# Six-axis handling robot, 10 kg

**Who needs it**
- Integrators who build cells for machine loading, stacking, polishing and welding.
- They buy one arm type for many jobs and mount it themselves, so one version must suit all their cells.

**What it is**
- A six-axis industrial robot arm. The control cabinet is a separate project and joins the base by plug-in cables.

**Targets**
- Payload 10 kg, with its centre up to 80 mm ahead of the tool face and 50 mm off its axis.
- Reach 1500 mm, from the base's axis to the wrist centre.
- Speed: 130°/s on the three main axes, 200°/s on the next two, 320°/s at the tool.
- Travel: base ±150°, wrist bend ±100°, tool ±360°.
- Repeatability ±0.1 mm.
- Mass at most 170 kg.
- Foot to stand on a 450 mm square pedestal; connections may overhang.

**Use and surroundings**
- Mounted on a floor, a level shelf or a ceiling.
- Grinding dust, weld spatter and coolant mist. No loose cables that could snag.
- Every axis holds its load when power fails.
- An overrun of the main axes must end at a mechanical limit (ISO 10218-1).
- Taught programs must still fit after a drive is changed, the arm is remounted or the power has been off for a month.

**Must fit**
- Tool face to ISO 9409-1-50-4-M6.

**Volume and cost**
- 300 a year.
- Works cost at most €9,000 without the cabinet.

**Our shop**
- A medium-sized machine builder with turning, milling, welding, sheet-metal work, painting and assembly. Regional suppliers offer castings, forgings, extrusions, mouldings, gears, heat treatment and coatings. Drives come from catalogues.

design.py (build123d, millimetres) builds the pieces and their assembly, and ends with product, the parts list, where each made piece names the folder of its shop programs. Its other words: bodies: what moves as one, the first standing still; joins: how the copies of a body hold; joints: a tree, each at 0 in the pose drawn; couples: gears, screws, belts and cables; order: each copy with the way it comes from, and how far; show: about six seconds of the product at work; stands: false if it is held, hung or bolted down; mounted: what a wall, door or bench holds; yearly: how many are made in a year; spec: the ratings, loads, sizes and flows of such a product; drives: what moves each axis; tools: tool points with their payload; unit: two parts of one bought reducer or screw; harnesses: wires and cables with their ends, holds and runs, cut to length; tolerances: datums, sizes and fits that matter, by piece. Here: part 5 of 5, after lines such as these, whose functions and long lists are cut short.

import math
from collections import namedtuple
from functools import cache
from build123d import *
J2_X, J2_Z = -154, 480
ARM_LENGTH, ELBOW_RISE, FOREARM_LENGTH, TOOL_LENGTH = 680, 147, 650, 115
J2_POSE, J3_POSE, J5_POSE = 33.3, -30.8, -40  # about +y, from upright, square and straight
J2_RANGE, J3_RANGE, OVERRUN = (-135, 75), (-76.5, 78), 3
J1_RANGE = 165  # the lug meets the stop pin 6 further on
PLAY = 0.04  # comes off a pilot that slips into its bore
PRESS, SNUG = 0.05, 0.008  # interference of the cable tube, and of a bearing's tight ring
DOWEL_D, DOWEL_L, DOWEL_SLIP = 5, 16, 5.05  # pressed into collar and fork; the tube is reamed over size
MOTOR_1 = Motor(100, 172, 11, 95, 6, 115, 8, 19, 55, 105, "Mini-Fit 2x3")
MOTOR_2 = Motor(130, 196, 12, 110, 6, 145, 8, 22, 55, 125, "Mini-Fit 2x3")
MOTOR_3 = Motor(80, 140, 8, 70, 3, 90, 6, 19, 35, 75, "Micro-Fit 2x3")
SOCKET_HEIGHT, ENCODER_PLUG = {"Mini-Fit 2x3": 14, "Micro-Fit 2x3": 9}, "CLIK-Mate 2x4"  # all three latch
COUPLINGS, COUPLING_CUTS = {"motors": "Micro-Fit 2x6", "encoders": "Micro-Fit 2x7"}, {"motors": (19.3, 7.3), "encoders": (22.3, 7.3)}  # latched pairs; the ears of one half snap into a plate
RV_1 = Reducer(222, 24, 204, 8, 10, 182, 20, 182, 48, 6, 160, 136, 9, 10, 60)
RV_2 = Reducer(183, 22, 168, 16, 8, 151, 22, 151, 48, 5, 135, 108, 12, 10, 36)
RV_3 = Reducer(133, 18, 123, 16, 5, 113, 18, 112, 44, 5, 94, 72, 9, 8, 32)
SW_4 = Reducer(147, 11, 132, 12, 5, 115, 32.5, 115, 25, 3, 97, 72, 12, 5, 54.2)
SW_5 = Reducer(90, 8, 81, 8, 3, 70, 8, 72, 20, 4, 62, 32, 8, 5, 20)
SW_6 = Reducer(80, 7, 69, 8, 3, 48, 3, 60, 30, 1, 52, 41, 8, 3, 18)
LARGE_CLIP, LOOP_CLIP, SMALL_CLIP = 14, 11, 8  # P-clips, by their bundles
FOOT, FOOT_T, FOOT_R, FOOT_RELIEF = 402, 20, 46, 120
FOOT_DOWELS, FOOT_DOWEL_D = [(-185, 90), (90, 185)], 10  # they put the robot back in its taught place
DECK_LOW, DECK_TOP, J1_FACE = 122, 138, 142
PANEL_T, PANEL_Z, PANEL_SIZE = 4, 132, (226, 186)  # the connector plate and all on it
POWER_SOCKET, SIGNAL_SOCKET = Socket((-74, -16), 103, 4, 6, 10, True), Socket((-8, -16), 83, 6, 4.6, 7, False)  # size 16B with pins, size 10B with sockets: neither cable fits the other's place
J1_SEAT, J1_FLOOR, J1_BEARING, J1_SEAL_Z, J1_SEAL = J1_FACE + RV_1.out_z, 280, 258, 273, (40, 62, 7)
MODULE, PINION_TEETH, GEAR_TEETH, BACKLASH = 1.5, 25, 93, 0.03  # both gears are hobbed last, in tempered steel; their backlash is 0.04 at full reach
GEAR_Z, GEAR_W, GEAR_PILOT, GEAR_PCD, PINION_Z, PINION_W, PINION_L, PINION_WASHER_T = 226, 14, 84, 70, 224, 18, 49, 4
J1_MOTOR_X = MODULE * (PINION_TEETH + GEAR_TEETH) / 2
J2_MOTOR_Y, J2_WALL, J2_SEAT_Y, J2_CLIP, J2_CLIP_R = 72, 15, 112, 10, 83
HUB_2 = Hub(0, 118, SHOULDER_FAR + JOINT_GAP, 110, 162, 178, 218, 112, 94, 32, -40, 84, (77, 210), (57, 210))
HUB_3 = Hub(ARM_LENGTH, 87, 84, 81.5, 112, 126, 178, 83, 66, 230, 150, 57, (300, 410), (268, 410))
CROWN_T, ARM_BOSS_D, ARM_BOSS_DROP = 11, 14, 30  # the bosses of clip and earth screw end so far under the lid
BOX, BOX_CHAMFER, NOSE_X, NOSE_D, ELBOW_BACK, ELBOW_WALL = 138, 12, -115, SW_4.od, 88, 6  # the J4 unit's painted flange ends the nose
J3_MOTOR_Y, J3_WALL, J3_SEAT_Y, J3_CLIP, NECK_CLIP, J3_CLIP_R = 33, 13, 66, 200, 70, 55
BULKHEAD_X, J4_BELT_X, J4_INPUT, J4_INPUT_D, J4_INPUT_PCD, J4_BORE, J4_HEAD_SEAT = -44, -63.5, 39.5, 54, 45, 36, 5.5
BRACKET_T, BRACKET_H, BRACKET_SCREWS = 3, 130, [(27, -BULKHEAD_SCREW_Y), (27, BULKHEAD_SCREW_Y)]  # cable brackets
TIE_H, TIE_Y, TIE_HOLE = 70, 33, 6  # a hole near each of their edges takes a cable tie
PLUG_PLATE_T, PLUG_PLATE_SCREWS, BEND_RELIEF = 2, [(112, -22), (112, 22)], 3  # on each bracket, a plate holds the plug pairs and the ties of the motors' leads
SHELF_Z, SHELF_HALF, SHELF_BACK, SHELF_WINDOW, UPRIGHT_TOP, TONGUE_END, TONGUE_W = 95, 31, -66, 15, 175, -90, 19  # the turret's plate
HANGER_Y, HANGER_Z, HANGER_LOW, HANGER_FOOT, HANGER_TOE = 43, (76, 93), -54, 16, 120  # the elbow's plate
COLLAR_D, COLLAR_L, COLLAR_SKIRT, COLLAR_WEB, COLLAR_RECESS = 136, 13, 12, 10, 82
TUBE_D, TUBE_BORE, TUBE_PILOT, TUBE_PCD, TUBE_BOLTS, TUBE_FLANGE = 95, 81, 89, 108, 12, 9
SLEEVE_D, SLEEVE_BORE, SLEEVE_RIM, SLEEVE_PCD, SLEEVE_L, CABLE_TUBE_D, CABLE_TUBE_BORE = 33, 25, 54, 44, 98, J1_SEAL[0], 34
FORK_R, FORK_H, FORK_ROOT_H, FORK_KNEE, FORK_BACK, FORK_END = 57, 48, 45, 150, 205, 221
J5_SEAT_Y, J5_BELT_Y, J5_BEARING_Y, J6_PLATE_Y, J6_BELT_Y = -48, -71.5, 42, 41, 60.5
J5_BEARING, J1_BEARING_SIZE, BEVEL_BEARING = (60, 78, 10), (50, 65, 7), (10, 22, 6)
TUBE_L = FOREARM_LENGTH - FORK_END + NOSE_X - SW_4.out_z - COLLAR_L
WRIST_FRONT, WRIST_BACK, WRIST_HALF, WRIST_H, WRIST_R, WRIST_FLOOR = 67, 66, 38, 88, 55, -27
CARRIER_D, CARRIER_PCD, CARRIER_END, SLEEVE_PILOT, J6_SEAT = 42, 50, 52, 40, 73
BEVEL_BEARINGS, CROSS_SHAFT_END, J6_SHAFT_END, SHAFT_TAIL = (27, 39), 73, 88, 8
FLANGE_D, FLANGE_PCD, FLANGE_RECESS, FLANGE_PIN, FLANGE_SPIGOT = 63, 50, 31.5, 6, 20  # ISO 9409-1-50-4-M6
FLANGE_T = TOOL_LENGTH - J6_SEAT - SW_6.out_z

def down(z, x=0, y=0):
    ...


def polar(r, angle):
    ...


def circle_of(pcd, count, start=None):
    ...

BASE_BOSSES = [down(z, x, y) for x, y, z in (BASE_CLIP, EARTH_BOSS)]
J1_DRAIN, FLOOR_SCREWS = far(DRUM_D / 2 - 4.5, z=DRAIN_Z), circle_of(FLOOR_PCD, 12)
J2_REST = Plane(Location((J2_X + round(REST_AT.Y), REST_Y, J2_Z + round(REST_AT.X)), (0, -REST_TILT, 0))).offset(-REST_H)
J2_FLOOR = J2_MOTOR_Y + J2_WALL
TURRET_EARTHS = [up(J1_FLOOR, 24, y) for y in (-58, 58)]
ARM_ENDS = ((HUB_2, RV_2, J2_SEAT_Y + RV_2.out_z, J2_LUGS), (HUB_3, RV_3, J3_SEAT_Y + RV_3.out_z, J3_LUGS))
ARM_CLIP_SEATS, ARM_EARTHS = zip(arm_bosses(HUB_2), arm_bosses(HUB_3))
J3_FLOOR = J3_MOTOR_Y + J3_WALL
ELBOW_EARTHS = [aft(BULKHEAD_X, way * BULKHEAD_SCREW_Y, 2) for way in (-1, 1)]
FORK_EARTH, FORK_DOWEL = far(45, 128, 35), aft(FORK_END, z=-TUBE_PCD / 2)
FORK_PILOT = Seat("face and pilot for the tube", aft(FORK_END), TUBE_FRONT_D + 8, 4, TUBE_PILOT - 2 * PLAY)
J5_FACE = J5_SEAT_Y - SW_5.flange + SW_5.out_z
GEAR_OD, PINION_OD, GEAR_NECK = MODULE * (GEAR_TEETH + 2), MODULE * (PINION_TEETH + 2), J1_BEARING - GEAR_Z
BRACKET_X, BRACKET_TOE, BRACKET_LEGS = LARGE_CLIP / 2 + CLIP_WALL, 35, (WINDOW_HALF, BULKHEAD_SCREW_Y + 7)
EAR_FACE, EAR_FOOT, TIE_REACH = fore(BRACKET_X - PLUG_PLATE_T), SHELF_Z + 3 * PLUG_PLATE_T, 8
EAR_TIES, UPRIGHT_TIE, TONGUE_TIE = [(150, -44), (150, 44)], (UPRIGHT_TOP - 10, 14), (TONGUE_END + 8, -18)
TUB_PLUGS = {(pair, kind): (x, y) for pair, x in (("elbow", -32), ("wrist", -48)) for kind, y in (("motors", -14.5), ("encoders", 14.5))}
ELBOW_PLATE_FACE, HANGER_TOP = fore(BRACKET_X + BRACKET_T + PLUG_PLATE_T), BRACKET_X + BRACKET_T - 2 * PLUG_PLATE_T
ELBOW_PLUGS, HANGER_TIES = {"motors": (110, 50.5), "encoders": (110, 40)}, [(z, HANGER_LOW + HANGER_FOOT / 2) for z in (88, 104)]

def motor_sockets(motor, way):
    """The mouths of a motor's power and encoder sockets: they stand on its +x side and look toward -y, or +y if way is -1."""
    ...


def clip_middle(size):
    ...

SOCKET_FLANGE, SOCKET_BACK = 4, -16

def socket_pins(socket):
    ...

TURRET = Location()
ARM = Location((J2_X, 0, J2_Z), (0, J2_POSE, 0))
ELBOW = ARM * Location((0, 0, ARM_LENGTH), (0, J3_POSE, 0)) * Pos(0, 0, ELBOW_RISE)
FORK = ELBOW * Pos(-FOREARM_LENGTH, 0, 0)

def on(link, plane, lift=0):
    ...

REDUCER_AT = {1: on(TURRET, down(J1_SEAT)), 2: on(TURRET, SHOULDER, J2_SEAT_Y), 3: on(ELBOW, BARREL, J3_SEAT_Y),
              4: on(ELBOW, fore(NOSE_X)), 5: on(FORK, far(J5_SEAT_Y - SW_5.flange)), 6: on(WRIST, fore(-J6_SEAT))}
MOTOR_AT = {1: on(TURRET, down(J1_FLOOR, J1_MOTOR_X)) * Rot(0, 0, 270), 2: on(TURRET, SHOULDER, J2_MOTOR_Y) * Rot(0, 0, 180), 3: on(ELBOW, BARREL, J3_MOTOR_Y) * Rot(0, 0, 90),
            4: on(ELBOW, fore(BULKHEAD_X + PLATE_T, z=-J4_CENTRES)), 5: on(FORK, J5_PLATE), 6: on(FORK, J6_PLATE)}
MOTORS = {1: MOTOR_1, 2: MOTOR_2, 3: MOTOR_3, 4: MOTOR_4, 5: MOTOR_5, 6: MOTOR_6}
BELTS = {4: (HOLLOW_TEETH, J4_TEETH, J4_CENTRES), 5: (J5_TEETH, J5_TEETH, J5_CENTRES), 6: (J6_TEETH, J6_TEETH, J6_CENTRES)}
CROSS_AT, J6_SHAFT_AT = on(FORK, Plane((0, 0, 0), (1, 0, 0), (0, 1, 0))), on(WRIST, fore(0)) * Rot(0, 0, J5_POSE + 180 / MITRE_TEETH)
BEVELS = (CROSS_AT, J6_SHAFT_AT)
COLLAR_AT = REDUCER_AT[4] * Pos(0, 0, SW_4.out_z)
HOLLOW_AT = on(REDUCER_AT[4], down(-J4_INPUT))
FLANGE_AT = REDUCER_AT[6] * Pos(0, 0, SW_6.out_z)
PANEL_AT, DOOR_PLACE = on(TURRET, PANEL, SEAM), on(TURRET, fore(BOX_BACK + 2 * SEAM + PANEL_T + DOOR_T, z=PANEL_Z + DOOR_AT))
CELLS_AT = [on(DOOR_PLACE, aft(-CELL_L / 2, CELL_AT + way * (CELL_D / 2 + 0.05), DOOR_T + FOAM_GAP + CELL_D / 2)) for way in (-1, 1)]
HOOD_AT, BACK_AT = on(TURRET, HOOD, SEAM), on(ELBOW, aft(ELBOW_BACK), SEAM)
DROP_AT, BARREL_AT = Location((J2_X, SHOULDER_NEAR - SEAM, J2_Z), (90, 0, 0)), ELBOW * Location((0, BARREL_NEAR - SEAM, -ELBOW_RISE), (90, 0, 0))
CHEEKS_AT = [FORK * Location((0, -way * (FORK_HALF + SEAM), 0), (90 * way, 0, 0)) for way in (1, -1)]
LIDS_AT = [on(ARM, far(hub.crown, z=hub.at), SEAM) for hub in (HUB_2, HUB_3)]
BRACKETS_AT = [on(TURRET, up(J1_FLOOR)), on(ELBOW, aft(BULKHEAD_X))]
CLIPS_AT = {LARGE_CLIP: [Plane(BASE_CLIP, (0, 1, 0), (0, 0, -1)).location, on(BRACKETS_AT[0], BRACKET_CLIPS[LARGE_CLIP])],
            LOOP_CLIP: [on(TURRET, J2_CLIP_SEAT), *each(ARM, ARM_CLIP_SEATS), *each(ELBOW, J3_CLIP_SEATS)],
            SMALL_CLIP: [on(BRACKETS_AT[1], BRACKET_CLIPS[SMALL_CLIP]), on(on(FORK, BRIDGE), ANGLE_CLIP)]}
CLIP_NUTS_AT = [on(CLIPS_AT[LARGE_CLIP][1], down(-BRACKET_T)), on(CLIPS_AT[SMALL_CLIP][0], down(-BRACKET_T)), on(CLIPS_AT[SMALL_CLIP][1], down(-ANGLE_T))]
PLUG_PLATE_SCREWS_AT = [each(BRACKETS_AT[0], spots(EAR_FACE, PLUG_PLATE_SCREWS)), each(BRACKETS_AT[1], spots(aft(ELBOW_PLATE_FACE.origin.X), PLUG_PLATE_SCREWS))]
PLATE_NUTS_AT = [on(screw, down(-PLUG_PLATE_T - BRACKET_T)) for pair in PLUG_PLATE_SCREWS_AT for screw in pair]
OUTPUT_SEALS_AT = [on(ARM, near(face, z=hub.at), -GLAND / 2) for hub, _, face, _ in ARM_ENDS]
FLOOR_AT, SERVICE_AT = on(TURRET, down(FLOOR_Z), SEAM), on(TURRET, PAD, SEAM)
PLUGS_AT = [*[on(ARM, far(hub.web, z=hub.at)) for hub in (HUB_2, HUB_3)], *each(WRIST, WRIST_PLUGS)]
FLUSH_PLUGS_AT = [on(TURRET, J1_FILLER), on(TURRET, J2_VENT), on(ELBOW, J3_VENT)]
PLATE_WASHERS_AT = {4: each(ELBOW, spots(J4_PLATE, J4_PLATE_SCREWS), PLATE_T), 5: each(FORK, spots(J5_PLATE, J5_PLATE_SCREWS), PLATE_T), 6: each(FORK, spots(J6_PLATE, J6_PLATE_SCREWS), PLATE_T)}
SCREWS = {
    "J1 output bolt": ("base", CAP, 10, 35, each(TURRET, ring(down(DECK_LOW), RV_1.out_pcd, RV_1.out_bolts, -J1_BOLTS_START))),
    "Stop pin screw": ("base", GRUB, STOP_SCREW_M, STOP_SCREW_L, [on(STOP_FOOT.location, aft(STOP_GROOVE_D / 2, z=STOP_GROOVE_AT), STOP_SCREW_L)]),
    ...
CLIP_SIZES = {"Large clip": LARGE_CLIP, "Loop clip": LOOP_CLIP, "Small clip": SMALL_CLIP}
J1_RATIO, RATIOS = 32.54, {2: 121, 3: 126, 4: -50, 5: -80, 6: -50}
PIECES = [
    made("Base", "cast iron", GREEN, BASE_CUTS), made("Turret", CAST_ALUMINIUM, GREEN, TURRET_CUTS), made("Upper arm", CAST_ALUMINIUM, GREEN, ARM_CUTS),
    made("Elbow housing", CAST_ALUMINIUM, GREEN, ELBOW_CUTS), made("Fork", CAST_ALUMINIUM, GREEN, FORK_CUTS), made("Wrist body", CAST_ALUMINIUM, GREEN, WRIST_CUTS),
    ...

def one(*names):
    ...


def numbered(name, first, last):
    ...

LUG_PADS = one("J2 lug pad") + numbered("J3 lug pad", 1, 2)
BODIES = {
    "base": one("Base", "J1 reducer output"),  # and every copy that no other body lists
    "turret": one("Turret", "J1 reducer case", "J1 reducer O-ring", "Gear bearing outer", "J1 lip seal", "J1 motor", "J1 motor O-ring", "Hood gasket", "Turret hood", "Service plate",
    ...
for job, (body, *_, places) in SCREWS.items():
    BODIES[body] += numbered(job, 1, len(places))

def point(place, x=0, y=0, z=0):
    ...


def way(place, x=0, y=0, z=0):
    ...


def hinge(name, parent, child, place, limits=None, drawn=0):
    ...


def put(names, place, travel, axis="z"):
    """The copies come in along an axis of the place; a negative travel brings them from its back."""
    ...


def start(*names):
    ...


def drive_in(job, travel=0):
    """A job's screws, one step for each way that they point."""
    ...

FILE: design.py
def beside_tube(job):
    """The tube's bolts are laid in between its flanges."""
    *_, length, places = SCREWS[job]
    return [{"put": [f"{job}-{k}"], "path": [way(place, z=length + 5), way(place, *out)]} for k, (place, out) in enumerate(zip(places, circle_of(300, len(places))), 1)]


def group(name, *steps):
    return {"group": name, "steps": list(steps)}


def stretched(name):  # an O-ring is closed, and is stretched over its pilot
    return {"put": one(name), "in_place": "opened"}


def reducer_parts(n):
    return [f"J{n} reducer {part}" for part in ("case", "output", "input")]


def geared_motor(n):
    return group(f"J{n} motor", start(f"J{n} motor", f"J{n} rotor"), stretched(f"J{n} motor O-ring"), put(f"J{n} reducer input", MOTOR_AT[n], 70), *drive_in(f"J{n} gear screw"))


def belt_motor(n, travel):
    first = 4 * (n - 4) + 1
    return [group(f"J{n} motor", start(f"J{n} motor", f"J{n} rotor"), put(f"J{n} motor plate", MOTOR_AT[n], 40), *drive_in(f"J{n} motor screw", 140),
                  put(f"J{n} motor pulley", MOTOR_AT[n], 40), *drive_in(f"J{n} motor set screw")),
            put(f"@J{n} motor", PLATE_WASHERS_AT[n][0], travel), put(numbered("Plate washer", first, first + 3), PLATE_WASHERS_AT[n][0], travel), *drive_in(f"J{n} plate screw", travel)]


def wrist_belt(n):  # a closed belt, slipped on in the open cheek with the motor slid in; then the plate's screws are tightened
    return {"put": one(f"J{n} belt"), "in_place": "wound"}


def bevel_unit(k, housing, o_ring, shaft, screw, tail_key):
    at = BEVELS[k - 1]
    inner, outer = ([f"Bevel bearing inner-{n}", f"Bevel bearing outer-{n}"] for n in (2 * k - 1, 2 * k))
    return [start(housing), group(shaft, start(shaft), put(inner, at, -30), put(f"Bearing spacer-{k}", at, 60), put(outer, at, 60)), put(f"@{shaft}", at, 80), put(f"Circlip-{k}", at, 60),
            put(f"Wrist lip seal-{k}", at, 60), put(f"Backlash shim-{k}", at, -25), put(f"Gear key-{k}", at, 50, "x"), put(f"Mitre gear-{k}", at, -25), put(f"Gear washer-{k}", at, -20),
            *drive_in(screw), {"put": one(tail_key), "path": [way(at, x=5), way(at, z=40)]}, stretched(o_ring)]


def covered(gasket_name, cover, place, travel):
    return [put(gasket_name, place, travel), put(cover, place, travel)]


def clip_under_rim(k, lift, inward, travel):
    place = CLIPS_AT[LOOP_CLIP][k - 1]
    return {"put": [f"Loop clip-{k}"], "path": [way(place, z=lift), way(place, x=inward), way(place, z=travel)]}

def plug_plate(link, k):
    return [put(f"{link} plug plate", PLUG_PLATE_SCREWS_AT[k - 1][0], 80), *drive_in(f"{link} plug plate screw", 25), put(numbered("Plug plate nut", 2 * k - 1, 2 * k), PLATE_NUTS_AT[2 * k - 1], 30)]


# Clips and earth screws that come before their harness are set loosely, and closed when it is in
ORDER = [
    start("Base"),
    put("Large clip-1", TURRET, -100), *drive_in("Base clip screw", 100), *drive_in("Earth screw", 100),
    # A bent stop pin is drawn upward with J1 turned a quarter round.
    put("Stop pin seal", TURRET, 50), group("stop pin", start("Stop pin"), put("Stop buffer", TURRET, 50)), put("@stop pin", TURRET, 110), *drive_in("Stop pin screw", 100),
    put("J1 dust ring", TURRET, 50), put("Drain plug", J1_DRAIN.location, 60),
    group("turret", start("Turret"), put("J1 lip seal", TURRET, -100),
          group("J1 reducer", start(*reducer_parts(1)), stretched("J1 reducer O-ring"), put("Centre gear", TURRET, 30), *drive_in("Centre gear screw"),
                put(["Gear bearing inner", "Gear bearing outer"], TURRET, 30)),
          put("@J1 reducer", TURRET, -100), *drive_in("J1 case bolt")),  # the turret is warmed by 30 K, so that the gear's bearing slides in
    put("J1 output O-ring", TURRET, 170), put("@turret", TURRET, 170), *drive_in("J1 output bolt", 170), put("Cable tube", TURRET, -290), put("Cable liner", TURRET, -300),
    group("J1 bracket", start("Cable bracket-1"), put("Large clip-2", CLIPS_AT[LARGE_CLIP][1], 30), *drive_in("J1 clip screw"), put("Clip nut-1", CLIP_NUTS_AT[0], 15), *plug_plate("Turret", 1)),
    {"put": ["@J1 bracket"], "path": [[0, 0, 5], [85, 0, 0], [0, 0, 250]]}, *drive_in("Turret bracket screw", 250), *drive_in("Turret earth screw", 250),
    group("J2 reducer", start(*reducer_parts(2)[:2]), stretched("J2 reducer O-ring")), put("@J2 reducer", REDUCER_AT[2], 100), *drive_in("J2 case bolt"),
    put("J2 buffer", REDUCER_AT[2], 90), *drive_in("J2 buffer screw", 100), put("Rest buffer", J2_REST.location, 40), put("J2 dust ring", REDUCER_AT[2], 90),
    group("upper arm", start("Upper arm"), put(LUG_PADS, ARM, -60, "y"), put(numbered("Arm O-ring", 1, 2), OUTPUT_SEALS_AT[0], 90)),
    put("@upper arm", REDUCER_AT[2], 100), put("J2 bolt ring", REDUCER_AT[2], 70), *drive_in("J2 output bolt", 90),
    geared_motor(2), put("@J2 motor", MOTOR_AT[2], -330), *drive_in("J2 motor bolt", 260),
    group("J1 motor", start("J1 motor", "J1 rotor"), stretched("J1 motor O-ring"), put("J1 pinion", TURRET, -60), put("Pinion washer", TURRET, -20), *drive_in("Pinion screw")),
    put("@J1 motor", TURRET, 300), *drive_in("J1 motor bolt", 250),
    group("elbow", start("Elbow housing"),
          group("J3 reducer", start(*reducer_parts(3)[:2]), stretched("J3 reducer O-ring")), put("@J3 reducer", REDUCER_AT[3], 80), *drive_in("J3 case bolt"),
          put(numbered("J3 buffer", 1, 2), REDUCER_AT[3], 40), *drive_in("J3 buffer screw"), put("J3 dust ring", REDUCER_AT[3], 40),
          group("J4 reducer", start(*reducer_parts(4)), put("Hollow pulley", HOLLOW_AT, 20), *drive_in("J4 pulley screw")),
          put("@J4 reducer", REDUCER_AT[4], 110), *drive_in("J4 case screw"),
          # The belt goes in through the window and hangs on the hollow pulley. The motor, held high in its slots, is hooked into it and then pressed down with a force gauge.
          put("J4 belt", HOLLOW_AT, 170), *belt_motor(4, 180), *drive_in("Elbow earth screw", 160),
          group("J4 bracket", start("Cable bracket-2"), put("Small clip", CLIPS_AT[SMALL_CLIP][0], 30), *drive_in("J4 clip screw"), put("Clip nut-2", CLIP_NUTS_AT[1], 15), *plug_plate("Elbow", 2)),
          put("@J4 bracket", BRACKETS_AT[1], 150), *drive_in("Elbow bracket screw", 160),
          put("Forearm collar", COLLAR_AT, 40), *drive_in("J4 output screw", 70), put("Cable sleeve", COLLAR_AT, 140), *drive_in("Sleeve screw", 60), put("Tube dowel-1", COLLAR_AT, 20),
          put("J4 zero block", ELBOW, 50, "y"), *drive_in("J4 block screw")),
    put("@elbow", REDUCER_AT[3], -80), put("J3 bolt ring", REDUCER_AT[3], 70), *drive_in("J3 output bolt", 90),
    geared_motor(3), put("@J3 motor", MOTOR_AT[3], -240), *drive_in("J3 motor bolt", 180),
    # The arm's harness goes in, and is renewed, with joints and motors in place: it is drawn through the beam from lid to lid, and each greased end is fed down a hub's window and out beside the motor.
    clip_under_rim(2, 0.5, 13, 70), clip_under_rim(3, 0.5, 13, 70), *drive_in("Arm clip screw", 70), *drive_in("Arm earth screw", 70),
    clip_under_rim(1, 25, 6, 260), *drive_in("J2 clip screw", 260), clip_under_rim(4, 10, 2.6, 170), clip_under_rim(5, 10, 2.6, 170), *drive_in("J3 clip screw", 170),
    put(numbered("Grease plug", 1, 2), REDUCER_AT[3], 70), *[put(f"Flush plug-{k}", place, 30) for k, place in enumerate(FLUSH_PLUGS_AT, 1)],
    group("forearm", start("Fork"), put("Wrist body", FORK, -160, "x"), put("J5 output O-ring", REDUCER_AT[5], -40),
          group("J5 reducer", start(*reducer_parts(5)), put("J5 driven pulley", REDUCER_AT[5], -30), *drive_in("J5 input set screw")),
          put("@J5 reducer", REDUCER_AT[5], -50), *drive_in("J5 case screw"), *drive_in("J5 output screw", 120),
          group("carrier", *bevel_unit(1, "Bevel carrier", "Carrier O-ring", "Cross shaft", "Cross gear screw", "Pulley key")), put("@carrier", CROSS_AT, 70), *drive_in("Carrier screw"),
          put(["Support bearing inner", "Support bearing outer"], CROSS_AT, 40), put("Bearing retainer", CROSS_AT, 30), *drive_in("Retainer screw"),
          put("J6 driven pulley", CROSS_AT, 30), *drive_in("Cross shaft set screw"),
          group("sleeve", *bevel_unit(2, "Bearing sleeve", "Sleeve O-ring", "J6 shaft", "J6 gear screw", "J6 input key"),
                put("J6 reducer input", J6_SHAFT_AT, 30), put("Gear washer-3", J6_SHAFT_AT, 10), *drive_in("J6 input screw")),
          put("@sleeve", J6_SHAFT_AT, 80), put("J6 reducer O-ring", REDUCER_AT[6], 40), put(reducer_parts(6)[:2], REDUCER_AT[6], 40), *drive_in("J6 case screw"),
          put("J6 zero block", FLANGE_AT, 40), *drive_in("J6 block screw"), put("Tool flange", FLANGE_AT, 20), *drive_in("Flange screw"),
          *[{"put": [f"Grease plug-{k}"], "path": [way(PLUGS_AT[k - 1], z=16), way(FORK, z=-80)]} for k in (3, 4)],
          *belt_motor(5, 150), wrist_belt(5), *belt_motor(6, 150), wrist_belt(6), *drive_in("Fork earth screw"), put("Clip angle", FORK, 20, "x"), *drive_in("Angle screw"),
          put("Small clip-2", CLIPS_AT[SMALL_CLIP][1], 70), *drive_in("Fork clip screw", 80), put("Clip nut-3", CLIP_NUTS_AT[2], 70),
          put("Tube dowel-2", FORK, 20, "x"), group("tube", start("Forearm tube"), put("Tube liner", FORK, TUBE_L + 10, "x")), put("@tube", FORK, 50, "x"), *beside_tube("Fork bolt")),
    put("@forearm", COLLAR_AT, 30), *beside_tube("Collar bolt"),
    # The contacts are pushed into the sockets before their plate goes on.
    group("connector plate", start("Connector plate"), put(["Power socket", "Signal socket"], PANEL_AT, 40), *drive_in("Socket screw")),
    put("Panel gasket", PANEL_AT, 20), put("@connector plate", PANEL_AT, 40), *drive_in("Connector plate screw"),
    group("battery door", start("Battery door"), put(numbered("Standoff", 1, 4), DOOR_PLACE, -20), put("Battery board", DOOR_PLACE, 20), *drive_in("Board screw"),
          put("Cell pad", DOOR_PLACE, 30), put("Backup cell-1", DOOR_PLACE, 30), put("Backup cell-2", DOOR_PLACE, 30), put("Cell clamp", DOOR_PLACE, 30), *drive_in("Cell clamp screw")),
    put("Door gasket", PANEL_AT, 40), put("@battery door", PANEL_AT, 60), *drive_in("Door screw"),
    *covered("Floor gasket", "Floor plate", FLOOR_AT, 20), *drive_in("Floor plate screw"),
    *covered("Fork gasket-1", "Fork cover-1", CHEEKS_AT[0], 40), *covered("Fork gasket-2", "Fork cover-2", CHEEKS_AT[1], 40), *drive_in("Fork cover screw"),
    *covered("Rear gasket", "Elbow rear cover", BACK_AT, 60), *drive_in("Rear cover screw"),
    *covered("Elbow gasket", "Elbow motor cover", BARREL_AT, 40), *drive_in("Elbow cover screw"),
    *covered("Shoulder lid gasket", "Shoulder lid", LIDS_AT[0], 20), *covered("Elbow lid gasket", "Elbow lid", LIDS_AT[1], 60), *drive_in("Lid screw"),
    *covered("Shoulder gasket", "Shoulder cover", DROP_AT, 160), *drive_in("Shoulder cover screw", 160),
    *covered("Hood gasket", "Turret hood", HOOD_AT, 60), *drive_in("Hood screw"),
    *covered("Service gasket", "Service plate", SERVICE_AT, 80), *drive_in("Service plate screw"),
]


# ================================================================ Wiring
# The cabinet is left out. It takes 3 x 380 V and holds the controller, six servo drives, a 24 V supply and the safety relay.
#   Motor power   220 V three-phase from each axis's drive, power socket pins 6n-5 to 6n-3, earth on 6n-2; AMPS rated, three times that at peak
#   Brakes        24 V, 3 A in all, from one relay output of each drive, power socket pins 6n-1 and 6n; without current they hold
#   Encoders      5 V, 0.1 A each, and an RS-485 pair to each drive's feedback input, signal socket pins 5n-4 to 5n-1; the screen's drain wire is on pin 5n, and on a pin of every plug
#   Turn counters 3.6 V, 60 uA each, from two cells through the battery board's fuses and diodes, on the third pair inside each screen
#   Earth         an AWG16 wire crosses J1 to J4 from screw to screw, through no plug: base, turret, upper arm, elbow and fork, 0.06 ohm in all
#   Stop          the buttons of pendant and cabinet open both channels of the safety relay: it cuts the drives' torque and the brakes' supply
# Over J1, J2 and J3 the wires and cables lie greased in a slack braid. At J1, 345 mm of them twist on the axis in an acetal liner: 480 degrees a metre, where the thickest, 3.6 across, bears 500.
# Through J4 they lie singly and greased, unbound, in acetal and PET: 620 mm twist 580 degrees a metre, where the thickest, 2.2 across, bears 820.
AMPS = {1: 7.5, 2: 8.5, 3: 4.2, 4: 2.6, 5: 1.6, 6: 1}
BRAKE_AMPS = {1: 0.75, 2: 0.9, 3: 0.45, 4: 0.3, 5: 0.3, 6: 0.3}
GAUGE = {1: 16, 2: 16, 3: 20, 4: 22, 5: 24, 6: 24}
PHASES = (("U", "red"), ("V", "white"), ("W", "black"), ("PE", "green-yellow"))
POWER_PINS, ENCODER_PINS, SIGNAL_PINS = 6, 7, 5


def round_joint(place, r, angle, y):
    u, v = polar(r, angle)
    return point(place, v, y, u)


def arc_points(place, r, first, last, y):
    count = math.ceil(abs(last - first) / 25)
    return [round_joint(place, r, first + (last - first) * k / count, y) for k in range(count + 1)]


def rolling_loop(place, r, first, turn, last, y0, y1):
    """A U that lies round a reducer and rolls along as the joint turns."""
    bulge = math.copysign(math.degrees(abs(y1 - y0) / 2 / r), turn - first)
    bend = [round_joint(place, r, turn + bulge * math.sin(math.radians(a)), (y0 + y1) / 2 + (y0 - y1) / 2 * math.cos(math.radians(a))) for a in (45, 90, 135)]
    return arc_points(place, r, first, turn, y0) + bend + arc_points(place, r, turn, last, y1)


def clipped(name, k, **more):
    place = CLIPS_AT[CLIP_SIZES[name]][k - 1]
    return {"by": f"{name}-{k}", "at": point(place, *clip_middle(CLIP_SIZES[name])), "along": way(place, y=1), **more}


def tied(k, x, y, **more):
    return {"tie": f"Cable bracket-{k}", "at": point(BRACKETS_AT[k - 1], BRACKET_X + x, y, TIE_H), "along": way(BRACKETS_AT[k - 1], z=1), **more}


def plate_tie(k, x, y, z, along=(0, 0, 1), **more):
    return {"tie": f"{('Turret', 'Elbow')[k - 1]} plug plate-1", "at": point(BRACKETS_AT[k - 1], x, y, z), "along": way(BRACKETS_AT[k - 1], *along), **more}


def panel_end(name, socket):
    place = PANEL_AT * Pos(*socket.at, PANEL_T + SOCKET_BACK)
    return {"on": f"{name}-1", "by": "ferrule", "at": point(place), "out": way(place, z=-1), "pins": {str(k): point(place, x, y) for k, (x, y) in enumerate(socket_pins(socket), 1)}}


def earth_end(screw, link, face, out, **more):
    return {"on": screw, "by": "ring M5", "at": point(on(link, face)), "out": way(link, *out), "row": way(on(link, face), z=1), **more}


def earth_wire(source, to):
    return ["PE", source, f"{to}.1", "AWG16 flex PTFE green-yellow"]


def motor_ends(n, **more):
    ends = {}
    for name, plug, mouth in zip("me", (MOTORS[n].plug, ENCODER_PLUG), motor_sockets(MOTORS[n], -1 if n == 6 else 1)):
        place = on(MOTOR_AT[n], mouth)
        ends[f"{name}{n}"] = {"on": f"J{n} motor-1", "by": plug, "at": point(place), "out": way(place, z=1), "row": way(place, x=1), "keyed": "by the branch's length and its axis label", **more}
    return ends


def motor_wires(n, source, to):
    """Each of source and to is an end and its first pin for this axis."""
    leads = [("PE" if net == "PE" else f"J{n} {net}", f"AWG{GAUGE[n]} flex PTFE {colour}", 0 if net == "PE" else AMPS[n]) for net, colour in PHASES]
    leads += [(f"J{n} {net}", f"AWG26 flex PTFE {colour}", BRAKE_AMPS[n]) for net, colour in (("BRAKE+", "yellow"), ("BRAKE-", "blue"))]
    return [[net, f"{source[0]}.{source[1] + k}", f"{to[0]}.{to[1] + k}", wire, amps] for k, (net, wire, amps) in enumerate(leads)]


def encoder_cores(n):
    return [(f"J{n} 5V", "red", 0.1), (f"J{n} 0V", "black", 0.1), (f"J{n} A", "blue", 0.1), (f"J{n} B", "white", 0.1), (f"J{n} SCREEN", "green", 0),
            (f"BAT{n}", "orange", 0.001), ("GND", "grey", 0.001)]


def encoder_cable(n, source, to):
    return [{"kind": "6x0.08 screened twisted-pair robot cable with drain wire", "d": 3.6, "from": source[0], "to": to[0],
             "cores": [[net, str(source[1] + k), str(to[1] + k), colour, amps] for k, (net, colour, amps) in enumerate(encoder_cores(n))]}]


def encoder_pairs(n, source, to):  # at each end a solder sleeve joins the three screens to one drain wire
    """Through J4, each pair goes by itself, in the size of NEMA WC 27500 type 28SB2T23."""
    cable, = encoder_cable(n, source, to)
    return [{**cable, "kind": "2x0.08 screened twisted-pair robot cable, thin-wall ETFE", "d": 2.2, "cores": cable["cores"][first:last]} for first, last in ((0, 2), (2, SIGNAL_PINS), (SIGNAL_PINS, ENCODER_PINS))]


def encoder_tails(n):
    """Where its jacket ends in the base, a cable's cores go on to the signal socket and the battery board."""
    pins = [f"signal.{SIGNAL_PINS * (n - 1) + k + 1}" for k in range(SIGNAL_PINS)] + [f"battery.{2 * n - 1}", f"battery.{2 * n}"]
    return [[net, pin, f"jackets.{ENCODER_PINS * (n - 1) + k}", f"AWG28 flex PTFE {colour}", amps] for k, (pin, (net, colour, amps)) in enumerate(zip(pins, encoder_cores(n)), 1)]


# Where an axis's power leads and its encoder cable end: an end and the first pin
def at_panel(n):
    return ("power", POWER_PINS * (n - 1) + 1), ("jackets", ENCODER_PINS * (n - 1) + 1)


def at_motor(n):
    return (f"m{n}", 1), (f"e{n}", 1)


def at_tub(n):
    pair, second = "elbow" if n < 5 else "wrist", 1 - n % 2
    return (f"{pair} motors", POWER_PINS * second + 1), (f"{pair} encoders", ENCODER_PINS * second + 1)


def at_elbow(n):
    return ("motors", POWER_PINS * (n - 5) + 1), ("encoders", ENCODER_PINS * (n - 5) + 1)


def conductors(first, source, onward, *more, cables=encoder_cable):
    """A harness feeds two axes, and hands those beyond them on to the next."""
    ways = {n: list(zip(source(n), at_motor(n) if n < first + 2 else onward(n))) for n in MOTORS if n >= first}
    return {"wires": [*[wire for n, (power, _) in ways.items() for wire in motor_wires(n, *power)], *more], "cables": [cable for n, (_, signal) in ways.items() for cable in cables(n, *signal)]}


def tub_couplings(toward, mate):
    """The four plug pairs under the hood at which the arm's harness comes off."""
    return {f"{pair} {kind}": {"by": COUPLINGS[kind], "on": "Turret plug plate-1", "at": point(BRACKETS_AT[0], x, y, SHELF_Z + PLUG_PLATE_T), "out": [0, 0, toward], "row": [0, 1, 0],
                               "mates": f"{mate}.{pair} {kind}", "after": "J2 clip screw-1", "keyed": "on the arm's side, the elbow's plugs have pins and the wrist's have sockets"}
            for (pair, kind), (x, y) in TUB_PLUGS.items()}


def elbow_couplings(toward, mate):
    """The two plug pairs in the elbow at which the forearm comes off."""
    return {kind: {"by": COUPLINGS[kind], "on": "Elbow plug plate-1", "at": point(on(BRACKETS_AT[1], ELBOW_PLATE_FACE), *at), "out": way(ELBOW, z=toward), "row": way(ELBOW, x=1),
                   "mates": f"{mate}.{kind}", "after": "Collar bolt-12"} for kind, at in ELBOW_PLUGS.items()}


def coil(place, r, turns, z0, z1):
    steps = round(8 * turns)
    return [point(place, *polar(r * min(k, steps - k, 3) / 3, 45 * k), z0 + (z1 - z0) * k / steps) for k in range(steps + 1)]


def braided(*via):
    return {"via": list(via), "cover": "braid"}


ON_J2, ON_J3, IN_BARREL = Pos(J2_X, 0, J2_Z), ARM * Pos(0, 0, ARM_LENGTH), ELBOW * Pos(0, 0, -ELBOW_RISE)
LOOP_2, LOOP_3 = (RV_2.od / 2 + HUB_2.ring) / 2, (RV_3.od / 2 + HUB_3.ring) / 2
HARNESSES = [{
    "name": "Base", "after": "Turret earth screw-2",
    "ends": {"power": panel_end("Power socket", POWER_SOCKET), "signal": panel_end("Signal socket", SIGNAL_SOCKET), "battery": {"board": "Battery board-1", "ref": "J3"},
             "jackets": {"by": "strip", "at": [222, 20, 105], "along": [0.3, 0, 1]},
             "earth": earth_end("Earth screw-1", TURRET, BASE_BOSSES[1], (1, 0, 0)), "turret earth": earth_end("Turret earth screw-1", TURRET, TURRET_EARTHS[0], (-1, 0, 0)),
             **motor_ends(1, after="J1 motor bolt-4"), **motor_ends(2, after="J2 motor bolt-4"), **tub_couplings(-1, "Arm")},
    "holds": {"panel": {"at": [170, 0, 48], "along": [1, 0, 0.3]}, "base": clipped("Large clip", 1), "turret": clipped("Large clip", 2),
              "tub": {"at": [0, 0, 428], "along": [0, 0, 1]}, "bracket": tied(1, -6.8, -TIE_Y - 4), "fan": {"at": [-42, -18, 312], "along": [-0.2, 1, 0.3]},
              "near ear": plate_tie(1, 0.5, EAR_TIES[0][1] - TIE_REACH, EAR_TIES[0][0]), "far ear": plate_tie(1, BRACKET_X + 3.8, EAR_TIES[1][1] + TIE_REACH, EAR_TIES[1][0]),
              "tongue": plate_tie(1, TONGUE_TIE[0], TONGUE_TIE[1] - TIE_REACH, SHELF_Z - 3.8, (1, 0, 0))},
    "runs": [
        ["power", 115, "panel"], ["signal", 70, "jackets"], ["battery", 150, [245, 45, 170], "jackets"], ["jackets", 90, "panel"], ["earth", 150, [175, -55, 66], [205, -30, 58], "panel"],
        braided("panel", 60, "base", 480, [50, 0, 39], [12, 0, 56], [0, 0, 100], [0, 0, 280], "turret", 18, "tub"),
        braided("tub", 92, [6, 26, 458], "far ear"), ["far ear", 90, [26, 56, 394], "m1"], ["far ear", 86, [30, 56, 404], "e1"],
        braided("tub", 92, [0, -26, 459], "near ear", 84, [1, -48, 385], "bracket", 100, [-10, -42, 316], [-32, -38, 306], "fan"),
        ["bracket", 140, [-20, -30, 322], [-48, -31, 350], "tongue"], ["tongue", 85, [-108, -38, 392], "m2"], ["tongue", 115, [-106, -40, 380], [-112, -66, 402], "e2"],
        ["bracket", 130, [-6, -44, 318], [-14, -58, 294], "turret earth"],
        *[["fan", 78 if kind == "encoders" else 70, f"{pair} {kind}"] for pair, kind in TUB_PLUGS],
    ],
    **conductors(1, at_panel, at_tub, earth_wire("power.40", "earth"), earth_wire("power.39", "turret earth"), *[wire for n in MOTORS for wire in encoder_tails(n)]),
}, {
    "name": "Arm", "after": "J3 motor bolt-4",
    "ends": {**tub_couplings(1, "Base"), "turret earth": earth_end("Turret earth screw-2", TURRET, TURRET_EARTHS[1], (-1, 0, 0), after="J2 clip screw-1"),
             "foot earth": earth_end("Arm earth screw-1", ARM, ARM_EARTHS[0], (0.8, 0, 0.6), after="Arm earth screw-1"),
             "head earth": earth_end("Arm earth screw-2", ARM, ARM_EARTHS[1], (-0.8, 0, -0.6), after="Arm earth screw-2"),
             "elbow earth": earth_end("Elbow earth screw-1", ELBOW, ELBOW_EARTHS[0], (0, 1, 0), after="J3 clip screw-1"),
             **motor_ends(3), **motor_ends(4), **elbow_couplings(-1, "Forearm")},
    "holds": {"tub": plate_tie(1, SHELF_BACK + 5.9, UPRIGHT_TIE[1] + TIE_REACH, UPRIGHT_TIE[0], after="J2 clip screw-1"), "bracket": tied(1, -1.2, TIE_Y, after="J2 clip screw-1"),
              **{name: clipped("Loop clip", k, after=f"Loop clip-{k}") for k, name in enumerate(("shoulder", "arm foot", "arm head", "barrel", "neck"), 1)},
              **{name: plate_tie(2, x, HANGER_Y - 3.9, z + side * TIE_REACH, (1, 0, 0)) for name, (z, x), side in zip(("heel", "toe"), HANGER_TIES, (-1, 1))}},
    "runs": [
        *[[f"{pair} {kind}", length, "tub"] for (pair, kind), length in zip(TUB_PLUGS, (84, 72, 78, 65))],
        ["turret earth", 85, [-14, 58, 294], [-4, 44, 318], "bracket", 130, [-15, 42, 400], "tub"],
        braided("tub", 305, *rolling_loop(ON_J2, 95, 75, 0, 4, -2, J2_MOTOR_Y - 8)[:-1], "shoulder", 445,
                *rolling_loop(ON_J2, LOOP_2, J2_CLIP + 65, 110, J2_POSE + HUB_2.track[0], J2_FLOOR + 7, HUB_2.crown - CROWN_T - 7), "arm foot", 630,
                point(ARM, 5, 190, 135), point(ARM, 0, 176, 255), point(ARM, 10, 156, 425), point(ARM, 12, 146, 540), point(ARM, -12, 149, 595), "arm head", 440,
                *rolling_loop(ON_J3, LOOP_3, HUB_3.track[0], 303, J3_POSE + J3_CLIP + 72, HUB_3.crown - CROWN_T - 7, J3_FLOOR + 7), "barrel", 150,
                *arc_points(IN_BARREL, 64, J3_CLIP - 40, NECK_CLIP + 40, 24), "neck"),
        ["arm foot", 112, point(ARM, 5, 192, 98), "foot earth"], ["arm head", 90, point(ARM, -15, 151, 612), "head earth"],
        ["neck", 115, point(ELBOW, 52, 2, -98), point(ELBOW, 46, -34, -104), "m3"], ["neck", 135, point(ELBOW, 54, 0, -96), point(ELBOW, 48, -40, -104), "e3"],
        ["neck", 135, point(ELBOW, 50, 2, -95), point(ELBOW, 38, -30, -85), "heel"], ["heel", 47, "m4"], ["heel", 48, "e4"],
        ["neck", 122, point(ELBOW, 60, 2, -94), point(ELBOW, 66, -30, -78), "toe"], ["toe", 58, "motors"], ["toe", 54, "encoders"],
        ["heel", 120, point(ELBOW, 15, -36, -15), point(ELBOW, -22, -24, -6), "elbow earth"],
    ],
    **conductors(3, at_tub, at_elbow, earth_wire("turret earth.1", "foot earth"), earth_wire("head earth.1", "elbow earth")),
}, {
    "name": "Forearm", "after": "Fork clip screw-1",
    "ends": {**motor_ends(5), **motor_ends(6), **elbow_couplings(1, "Arm"), "fork earth": earth_end("Fork earth screw-1", FORK, FORK_EARTH, (1, 0, 0)),
             "elbow earth": earth_end("Elbow earth screw-2", ELBOW, ELBOW_EARTHS[1], (0, -1, 0), after="Collar bolt-12")},
    "holds": {"fork": clipped("Small clip", 2), "elbow": clipped("Small clip", 1, after="Collar bolt-12"), "bracket": tied(2, BRACKET_T + 1.2, TIE_Y, after="Collar bolt-12"),
              "dome": {"at": point(ELBOW, 88, -22, 42), "along": way(ELBOW, 0.75, 0.6, -0.25)}},
    "runs": [["motors", 48, "dome"], ["encoders", 38, "dome"], ["elbow earth", 120, point(ELBOW, -36, 22, 18), point(ELBOW, -10, -22, 20), "bracket", 78, "dome"],
             braided("dome", 88, point(ELBOW, 116, -3, 21), "elbow"),
             ["elbow", 620, point(ELBOW, BULKHEAD_X), *coil(COLLAR_AT, 27, 1.5, COLLAR_L + 10, TUBE_L - 30), "fork"],
             ["fork", 125, point(FORK, 195, 8, 28), "m5"], ["fork", 135, point(FORK, 195, 16, 27), "e5"], ["fork", 70, "m6"], ["fork", 75, "e6"],
             ["fork", 140, point(FORK, 200, 20, 24), point(FORK, 165, 24, 36), point(FORK, 150, 36, 37), "fork earth"]],
    **conductors(5, at_elbow, at_motor, earth_wire("elbow earth.1", "fork earth"), cables=encoder_pairs),
}, *[{
    "name": f"Cell {k}", "after": "Cell clamp screw-2",
    "ends": {"cell": {"on": f"Backup cell-{k}", "by": "lead", "at": point(place), "out": way(place, z=-1)},
             "board": {"board": "Battery board-1", "ref": f"J{k}", "keyed": "labelled on the board; either cell may take either socket"}},
    "runs": [["cell", 90, point(place, 12, 0, -8), point(place, 24, -12, 4), "board"]],
    "wires": [[f"CELL{k}", "cell.1", "board.1", "AWG26 red", 0.001], ["GND", "cell.2", "board.2", "AWG26 black", 0.001]],
} for k, place in enumerate(CELLS_AT, 1)]]


def seats(*features):
    """Diameter, band, a point on the axis and, where seats must run in line, the zone that holds the axis."""
    return {"features": [{"d": d, "size": band, "at": list(at), **({"position": zone[0]} if zone else {})} for d, band, at, *zone in features]}


def dowel_seat(*at, d=DOWEL_D):
    return d, "H7", at, 0.04


def bevel_seats(d, band):
    return [(d, band, (0, 0, z + BEVEL_BEARING[2] / 2)) for z in BEVEL_BEARINGS]

TOLERANCES = {
    "Base": seats((CABLE_TUBE_D, "JS6", (0, 0, DECK_LOW + 9)), (RV_1.out_d, "H7", (0, 0, J1_FACE + 2)), *[(FOOT_DOWEL_D, "H7", (x, y, FOOT_T / 2)) for x, y in FOOT_DOWELS]),
    "Cable tube": seats((CABLE_TUBE_D + PRESS, "js6", (0, 0, 9))),
    "Turret": seats((J1_BEARING_SIZE[1] - SNUG, "JS6", (0, 0, J1_BEARING), 0.04), (RV_1.pilot, "H7", (0, 0, J1_SEAT + 10), 0.06), (MOTOR_1.pilot, "H7", (J1_MOTOR_X, 0, J1_FLOOR - 4), 0.04),
                    (RV_2.pilot, "H7", (J2_X, J2_SEAT_Y - 10, J2_Z), 0.06), (MOTOR_2.pilot, "H7", (J2_X, J2_MOTOR_Y + 5, J2_Z), 0.06), (J1_SEAL[1], "H8", (0, 0, J1_SEAL_Z - 3), 0.1)),
    "Centre gear": seats((GEAR_PILOT, "H7", (0, 0, 1)), (J1_BEARING_SIZE[0] + SNUG, "js6", (0, 0, GEAR_NECK + 3))),
    # The hub's end and the bore locate the pinion. The keyway's flanks only drive, and are gauged at their mouth.
    "J1 pinion": {"datums": [[-MOTOR_1.shaft / 2 - 2, 0, PINION_L], [-MOTOR_1.shaft / 2, 0, PINION_L / 2]], **seats((MOTOR_1.shaft, "H7", (0, 0, PINION_L / 2)))},
    "Upper arm": seats(*[(unit.out_d, "H7", (0, face - 1, hub.at)) for hub, unit, face, _ in ARM_ENDS]),
    "Elbow housing": seats((RV_3.pilot, "H7", (0, J3_SEAT_Y - 8, -ELBOW_RISE), 0.04), (MOTOR_3.pilot, "H7", (0, J3_MOTOR_Y + 5, -ELBOW_RISE), 0.04), (SW_4.pilot, "H7", (NOSE_X + 8, 0, 0))),
    "Hollow pulley": seats((J4_INPUT_D, "H7", (0, 0, -1))),
    "Forearm collar": seats((SW_4.out_d, "H7", (0, 0, -1)), (TUBE_PILOT - PLAY, "js8", (0, 0, COLLAR_L + 2)), dowel_seat(-TUBE_PCD / 2, 0, COLLAR_L - 4)),
    "Forearm tube": seats(*[(TUBE_PILOT, "H8", (0, 0, z)) for z in (2, TUBE_L - 2)], *[dowel_seat(-TUBE_PCD / 2, 0, z, d=DOWEL_SLIP) for z in (4, TUBE_L - 4)]),
    "Fork": seats((SW_5.nose, "H7", (0, J5_SEAT_Y + 4, 0), 0.04), (J5_BEARING[1] + PLAY / 2, "JS7", (0, J5_BEARING_Y + 4, 0), 0.04), (FORK_PILOT.cored, "js8", (FORK_END + 2, 0, 0)),
                  dowel_seat(FORK_END - 4, 0, -TUBE_PCD / 2)),
    "Wrist body": seats((SW_5.out_d, "H7", (0, J5_FACE - 1, 0), 0.04), (CARRIER_D, "H7", (0, WRIST_HALF - 4, 0), 0.04), (SLEEVE_PILOT, "H7", (6 - WRIST_FRONT, 0, 0))),
    "Bevel carrier": seats((J5_BEARING[0] + SNUG, "js6", (0, 0, J5_BEARING_Y + 4)), (CARRIER_D - PLAY / 2, "js7", (0, 0, WRIST_HALF - 2)), bevel_seats(BEVEL_BEARING[1], "H7")[0]),
    "Bearing sleeve": seats((SLEEVE_PILOT - PLAY / 2, "js7", (0, 0, WRIST_FRONT - 2)), (SW_6.pilot, "H7", (0, 0, J6_SEAT - 2.5)), bevel_seats(BEVEL_BEARING[1], "H7")[0]),
    **{name: seats(*bevel_seats(BEVEL_BEARING[0] + SNUG, "js6"), (SHAFT_TAIL - PLAY / 2, "js7", (0, 0, end - 1))) for name, end in (("Cross shaft", CROSS_SHAFT_END), ("J6 shaft", J6_SHAFT_END))},
    "Tool flange": seats((FLANGE_D, "h8", (0, 0, FLANGE_T / 2)), (FLANGE_RECESS, "H7", (0, 0, FLANGE_T - 3)), (FLANGE_PIN, "H7", (FLANGE_PCD / 2, 0, FLANGE_T / 2)),
                         (FLANGE_SPIGOT - PLAY / 2, "js7", (0, 0, -1))),
}

product = {
    "name": "Six-axis industrial robot arm, 10 kg, 1500 mm",
    "yearly": 300,
    "pieces": {name: piece for entry in PIECES for name, piece in entry.items()},
    "bodies": BODIES,
    "joins": [
        *[[*one(a, b), "press"] for a, b in (("Cable tube", "Base"), ("J1 lip seal", "Turret"), ("Gear bearing outer", "Turret"), ("Gear bearing inner", "Centre gear"),
                                             ("Support bearing inner", "Bevel carrier"), ("Wrist lip seal-1", "Bevel carrier"), ("Wrist lip seal-2", "Bearing sleeve"),
                                             ("Tube dowel-1", "Forearm collar"), ("Tube dowel-2", "Fork"))],
        *[[*one(a, b), "glue"] for a, b in (("J1 dust ring", "Base"), ("J2 dust ring", "Turret"), ("J3 dust ring", "Elbow housing"), ("Cell pad", "Battery door"))],  # self-adhesive
        *[[*one(a, b), "glue"] for a, b in (("Stop buffer", "Stop pin"), ("Stop pin seal", "Base"), ("Tube liner", "Forearm tube"))],
        *[[pad, "Upper arm-1", "glue"] for pad in LUG_PADS],
        [*one("Cable liner", "Cable tube"), "snap"],
        *[[f"Bevel bearing inner-{k}", "Cross shaft-1" if k < 3 else "J6 shaft-1", "press"] for k in range(1, 5)],
        *[[standoff, "Battery door-1", "press"] for standoff in numbered("Standoff", 1, 4)],  # self-clinching
    ],
    "joints": [
        hinge("J1", "base", "turret", Pos(0, 0, J1_SEAT), (-J1_RANGE, J1_RANGE)),
        hinge("J2", "turret", "upper arm", REDUCER_AT[2], J2_RANGE, J2_POSE),
        hinge("J3", "upper arm", "elbow", REDUCER_AT[3], J3_RANGE, J3_POSE),
        hinge("J4", "elbow", "forearm", REDUCER_AT[4], (-360, 360)),
        hinge("J5", "forearm", "wrist", CROSS_AT, (-115, 115), J5_POSE),
        hinge("J6", "wrist", "flange", REDUCER_AT[6], (-450, 450)),
        *[hinge(body, parent, body, place) for body, parent, place in (
            ("J1 input", "turret", Pos(0, 0, J1_SEAT)), ("J1 rotor", "turret", Pos(J1_MOTOR_X, 0, J1_FLOOR)), ("J2 rotor", "turret", MOTOR_AT[2]), ("J3 rotor", "elbow", MOTOR_AT[3]),
            ("J4 input", "elbow", REDUCER_AT[4]), ("J4 rotor", "elbow", MOTOR_AT[4]), ("J5 input", "forearm", REDUCER_AT[5]), ("J5 rotor", "forearm", on(MOTOR_AT[5], down(0))),
            ("J6 input", "wrist", REDUCER_AT[6]), ("cross shaft", "wrist", CROSS_AT), ("J6 rotor", "forearm", MOTOR_AT[6]))],
    ],
    "couples": [
        {"follows": "J1 input", "drive": "J1", "ratio": -J1_RATIO, "between": one("J1 reducer input", "J1 reducer output"), "unit": True},
        {"follows": "J1 rotor", "drive": "J1 input", "ratio": -GEAR_TEETH / PINION_TEETH, "between": one("J1 pinion", "Centre gear")},
        {"follows": "J2 rotor", "drive": "J2", "ratio": RATIOS[2], "between": one("J2 reducer input", "J2 reducer output"), "unit": True},
        {"follows": "J3 rotor", "drive": "J3", "ratio": -RATIOS[3], "between": one("J3 reducer input", "J3 reducer output"), "unit": True},
        *[{"follows": f"J{n} input", "drive": f"J{n}", "ratio": RATIOS[n], "between": one(f"J{n} reducer input", f"J{n} reducer output"), "unit": True} for n in BELTS],
        {"follows": "J4 rotor", "drive": "J4 input", "between": one("J4 motor pulley", "Hollow pulley"), "belt": "J4 belt-1"},
        {"follows": "J5 rotor", "drive": "J5 input", "between": one("J5 motor pulley", "J5 driven pulley"), "belt": "J5 belt-1"},
        {"follows": "cross shaft", "drive": "J6 input", "ratio": -1, "between": ["Mitre gear-1", "Mitre gear-2"]},
        {"follows": "J6 rotor", "drive": "cross shaft", "between": one("J6 motor pulley", "J6 driven pulley"), "belt": "J6 belt-1"},
    ],
    # Rated: the motor's torque through the gearing at 50 to 80%, or the reducer's own rating where that is less.
    "drives": [{"joint": f"J{n}", "by": one(f"J{n} motor", f"J{n} rotor"), "rated": rated, "peak": peak, "speed": speed, "brake": True, **({"with": "J5"} if n == 6 else {})}
               for n, rated, peak, speed in ((1, 430, 1200, 148), (2, 600, 1500, 148), (3, 230, 610, 150), (4, 50, 130, 222), (5, 24, 51, 222), (6, 11, 30, 360))],
    "tools": [{"on": "Tool flange-1", "at": point(FLANGE_AT, z=FLANGE_T), "payload_kg": 10}],
    "harnesses": HARNESSES,
    "order": ORDER,
    "tolerances": TOLERANCES,
    "show": [{"move": {"J1": 35, "J2": -70, "J3": 45, "J5": -27}, "seconds": 1.4},
             {"move": {"J2": -85, "J3": 45, "J5": -12, "J6": 90}, "seconds": 0.7},
             {"move": {"J1": -20, "J2": -35, "J3": 50, "J4": 180, "J5": 95, "J6": 0}, "seconds": 1.4},
             {"move": {"J1": -135, "J2": -70, "J3": 45, "J4": 0, "J5": -27, "J6": -180}, "seconds": 1.5},
             {"move": {"J1": 0, "J2": 0, "J3": 0, "J5": 0, "J6": 0}, "seconds": 1.6}],
    "stands": False,
    "mounted": ["Base-1"],
    "spec": {"grams": 150000, "watts": 4950, "mates": [["Tool flange-1", "PCD 50"]]},
}
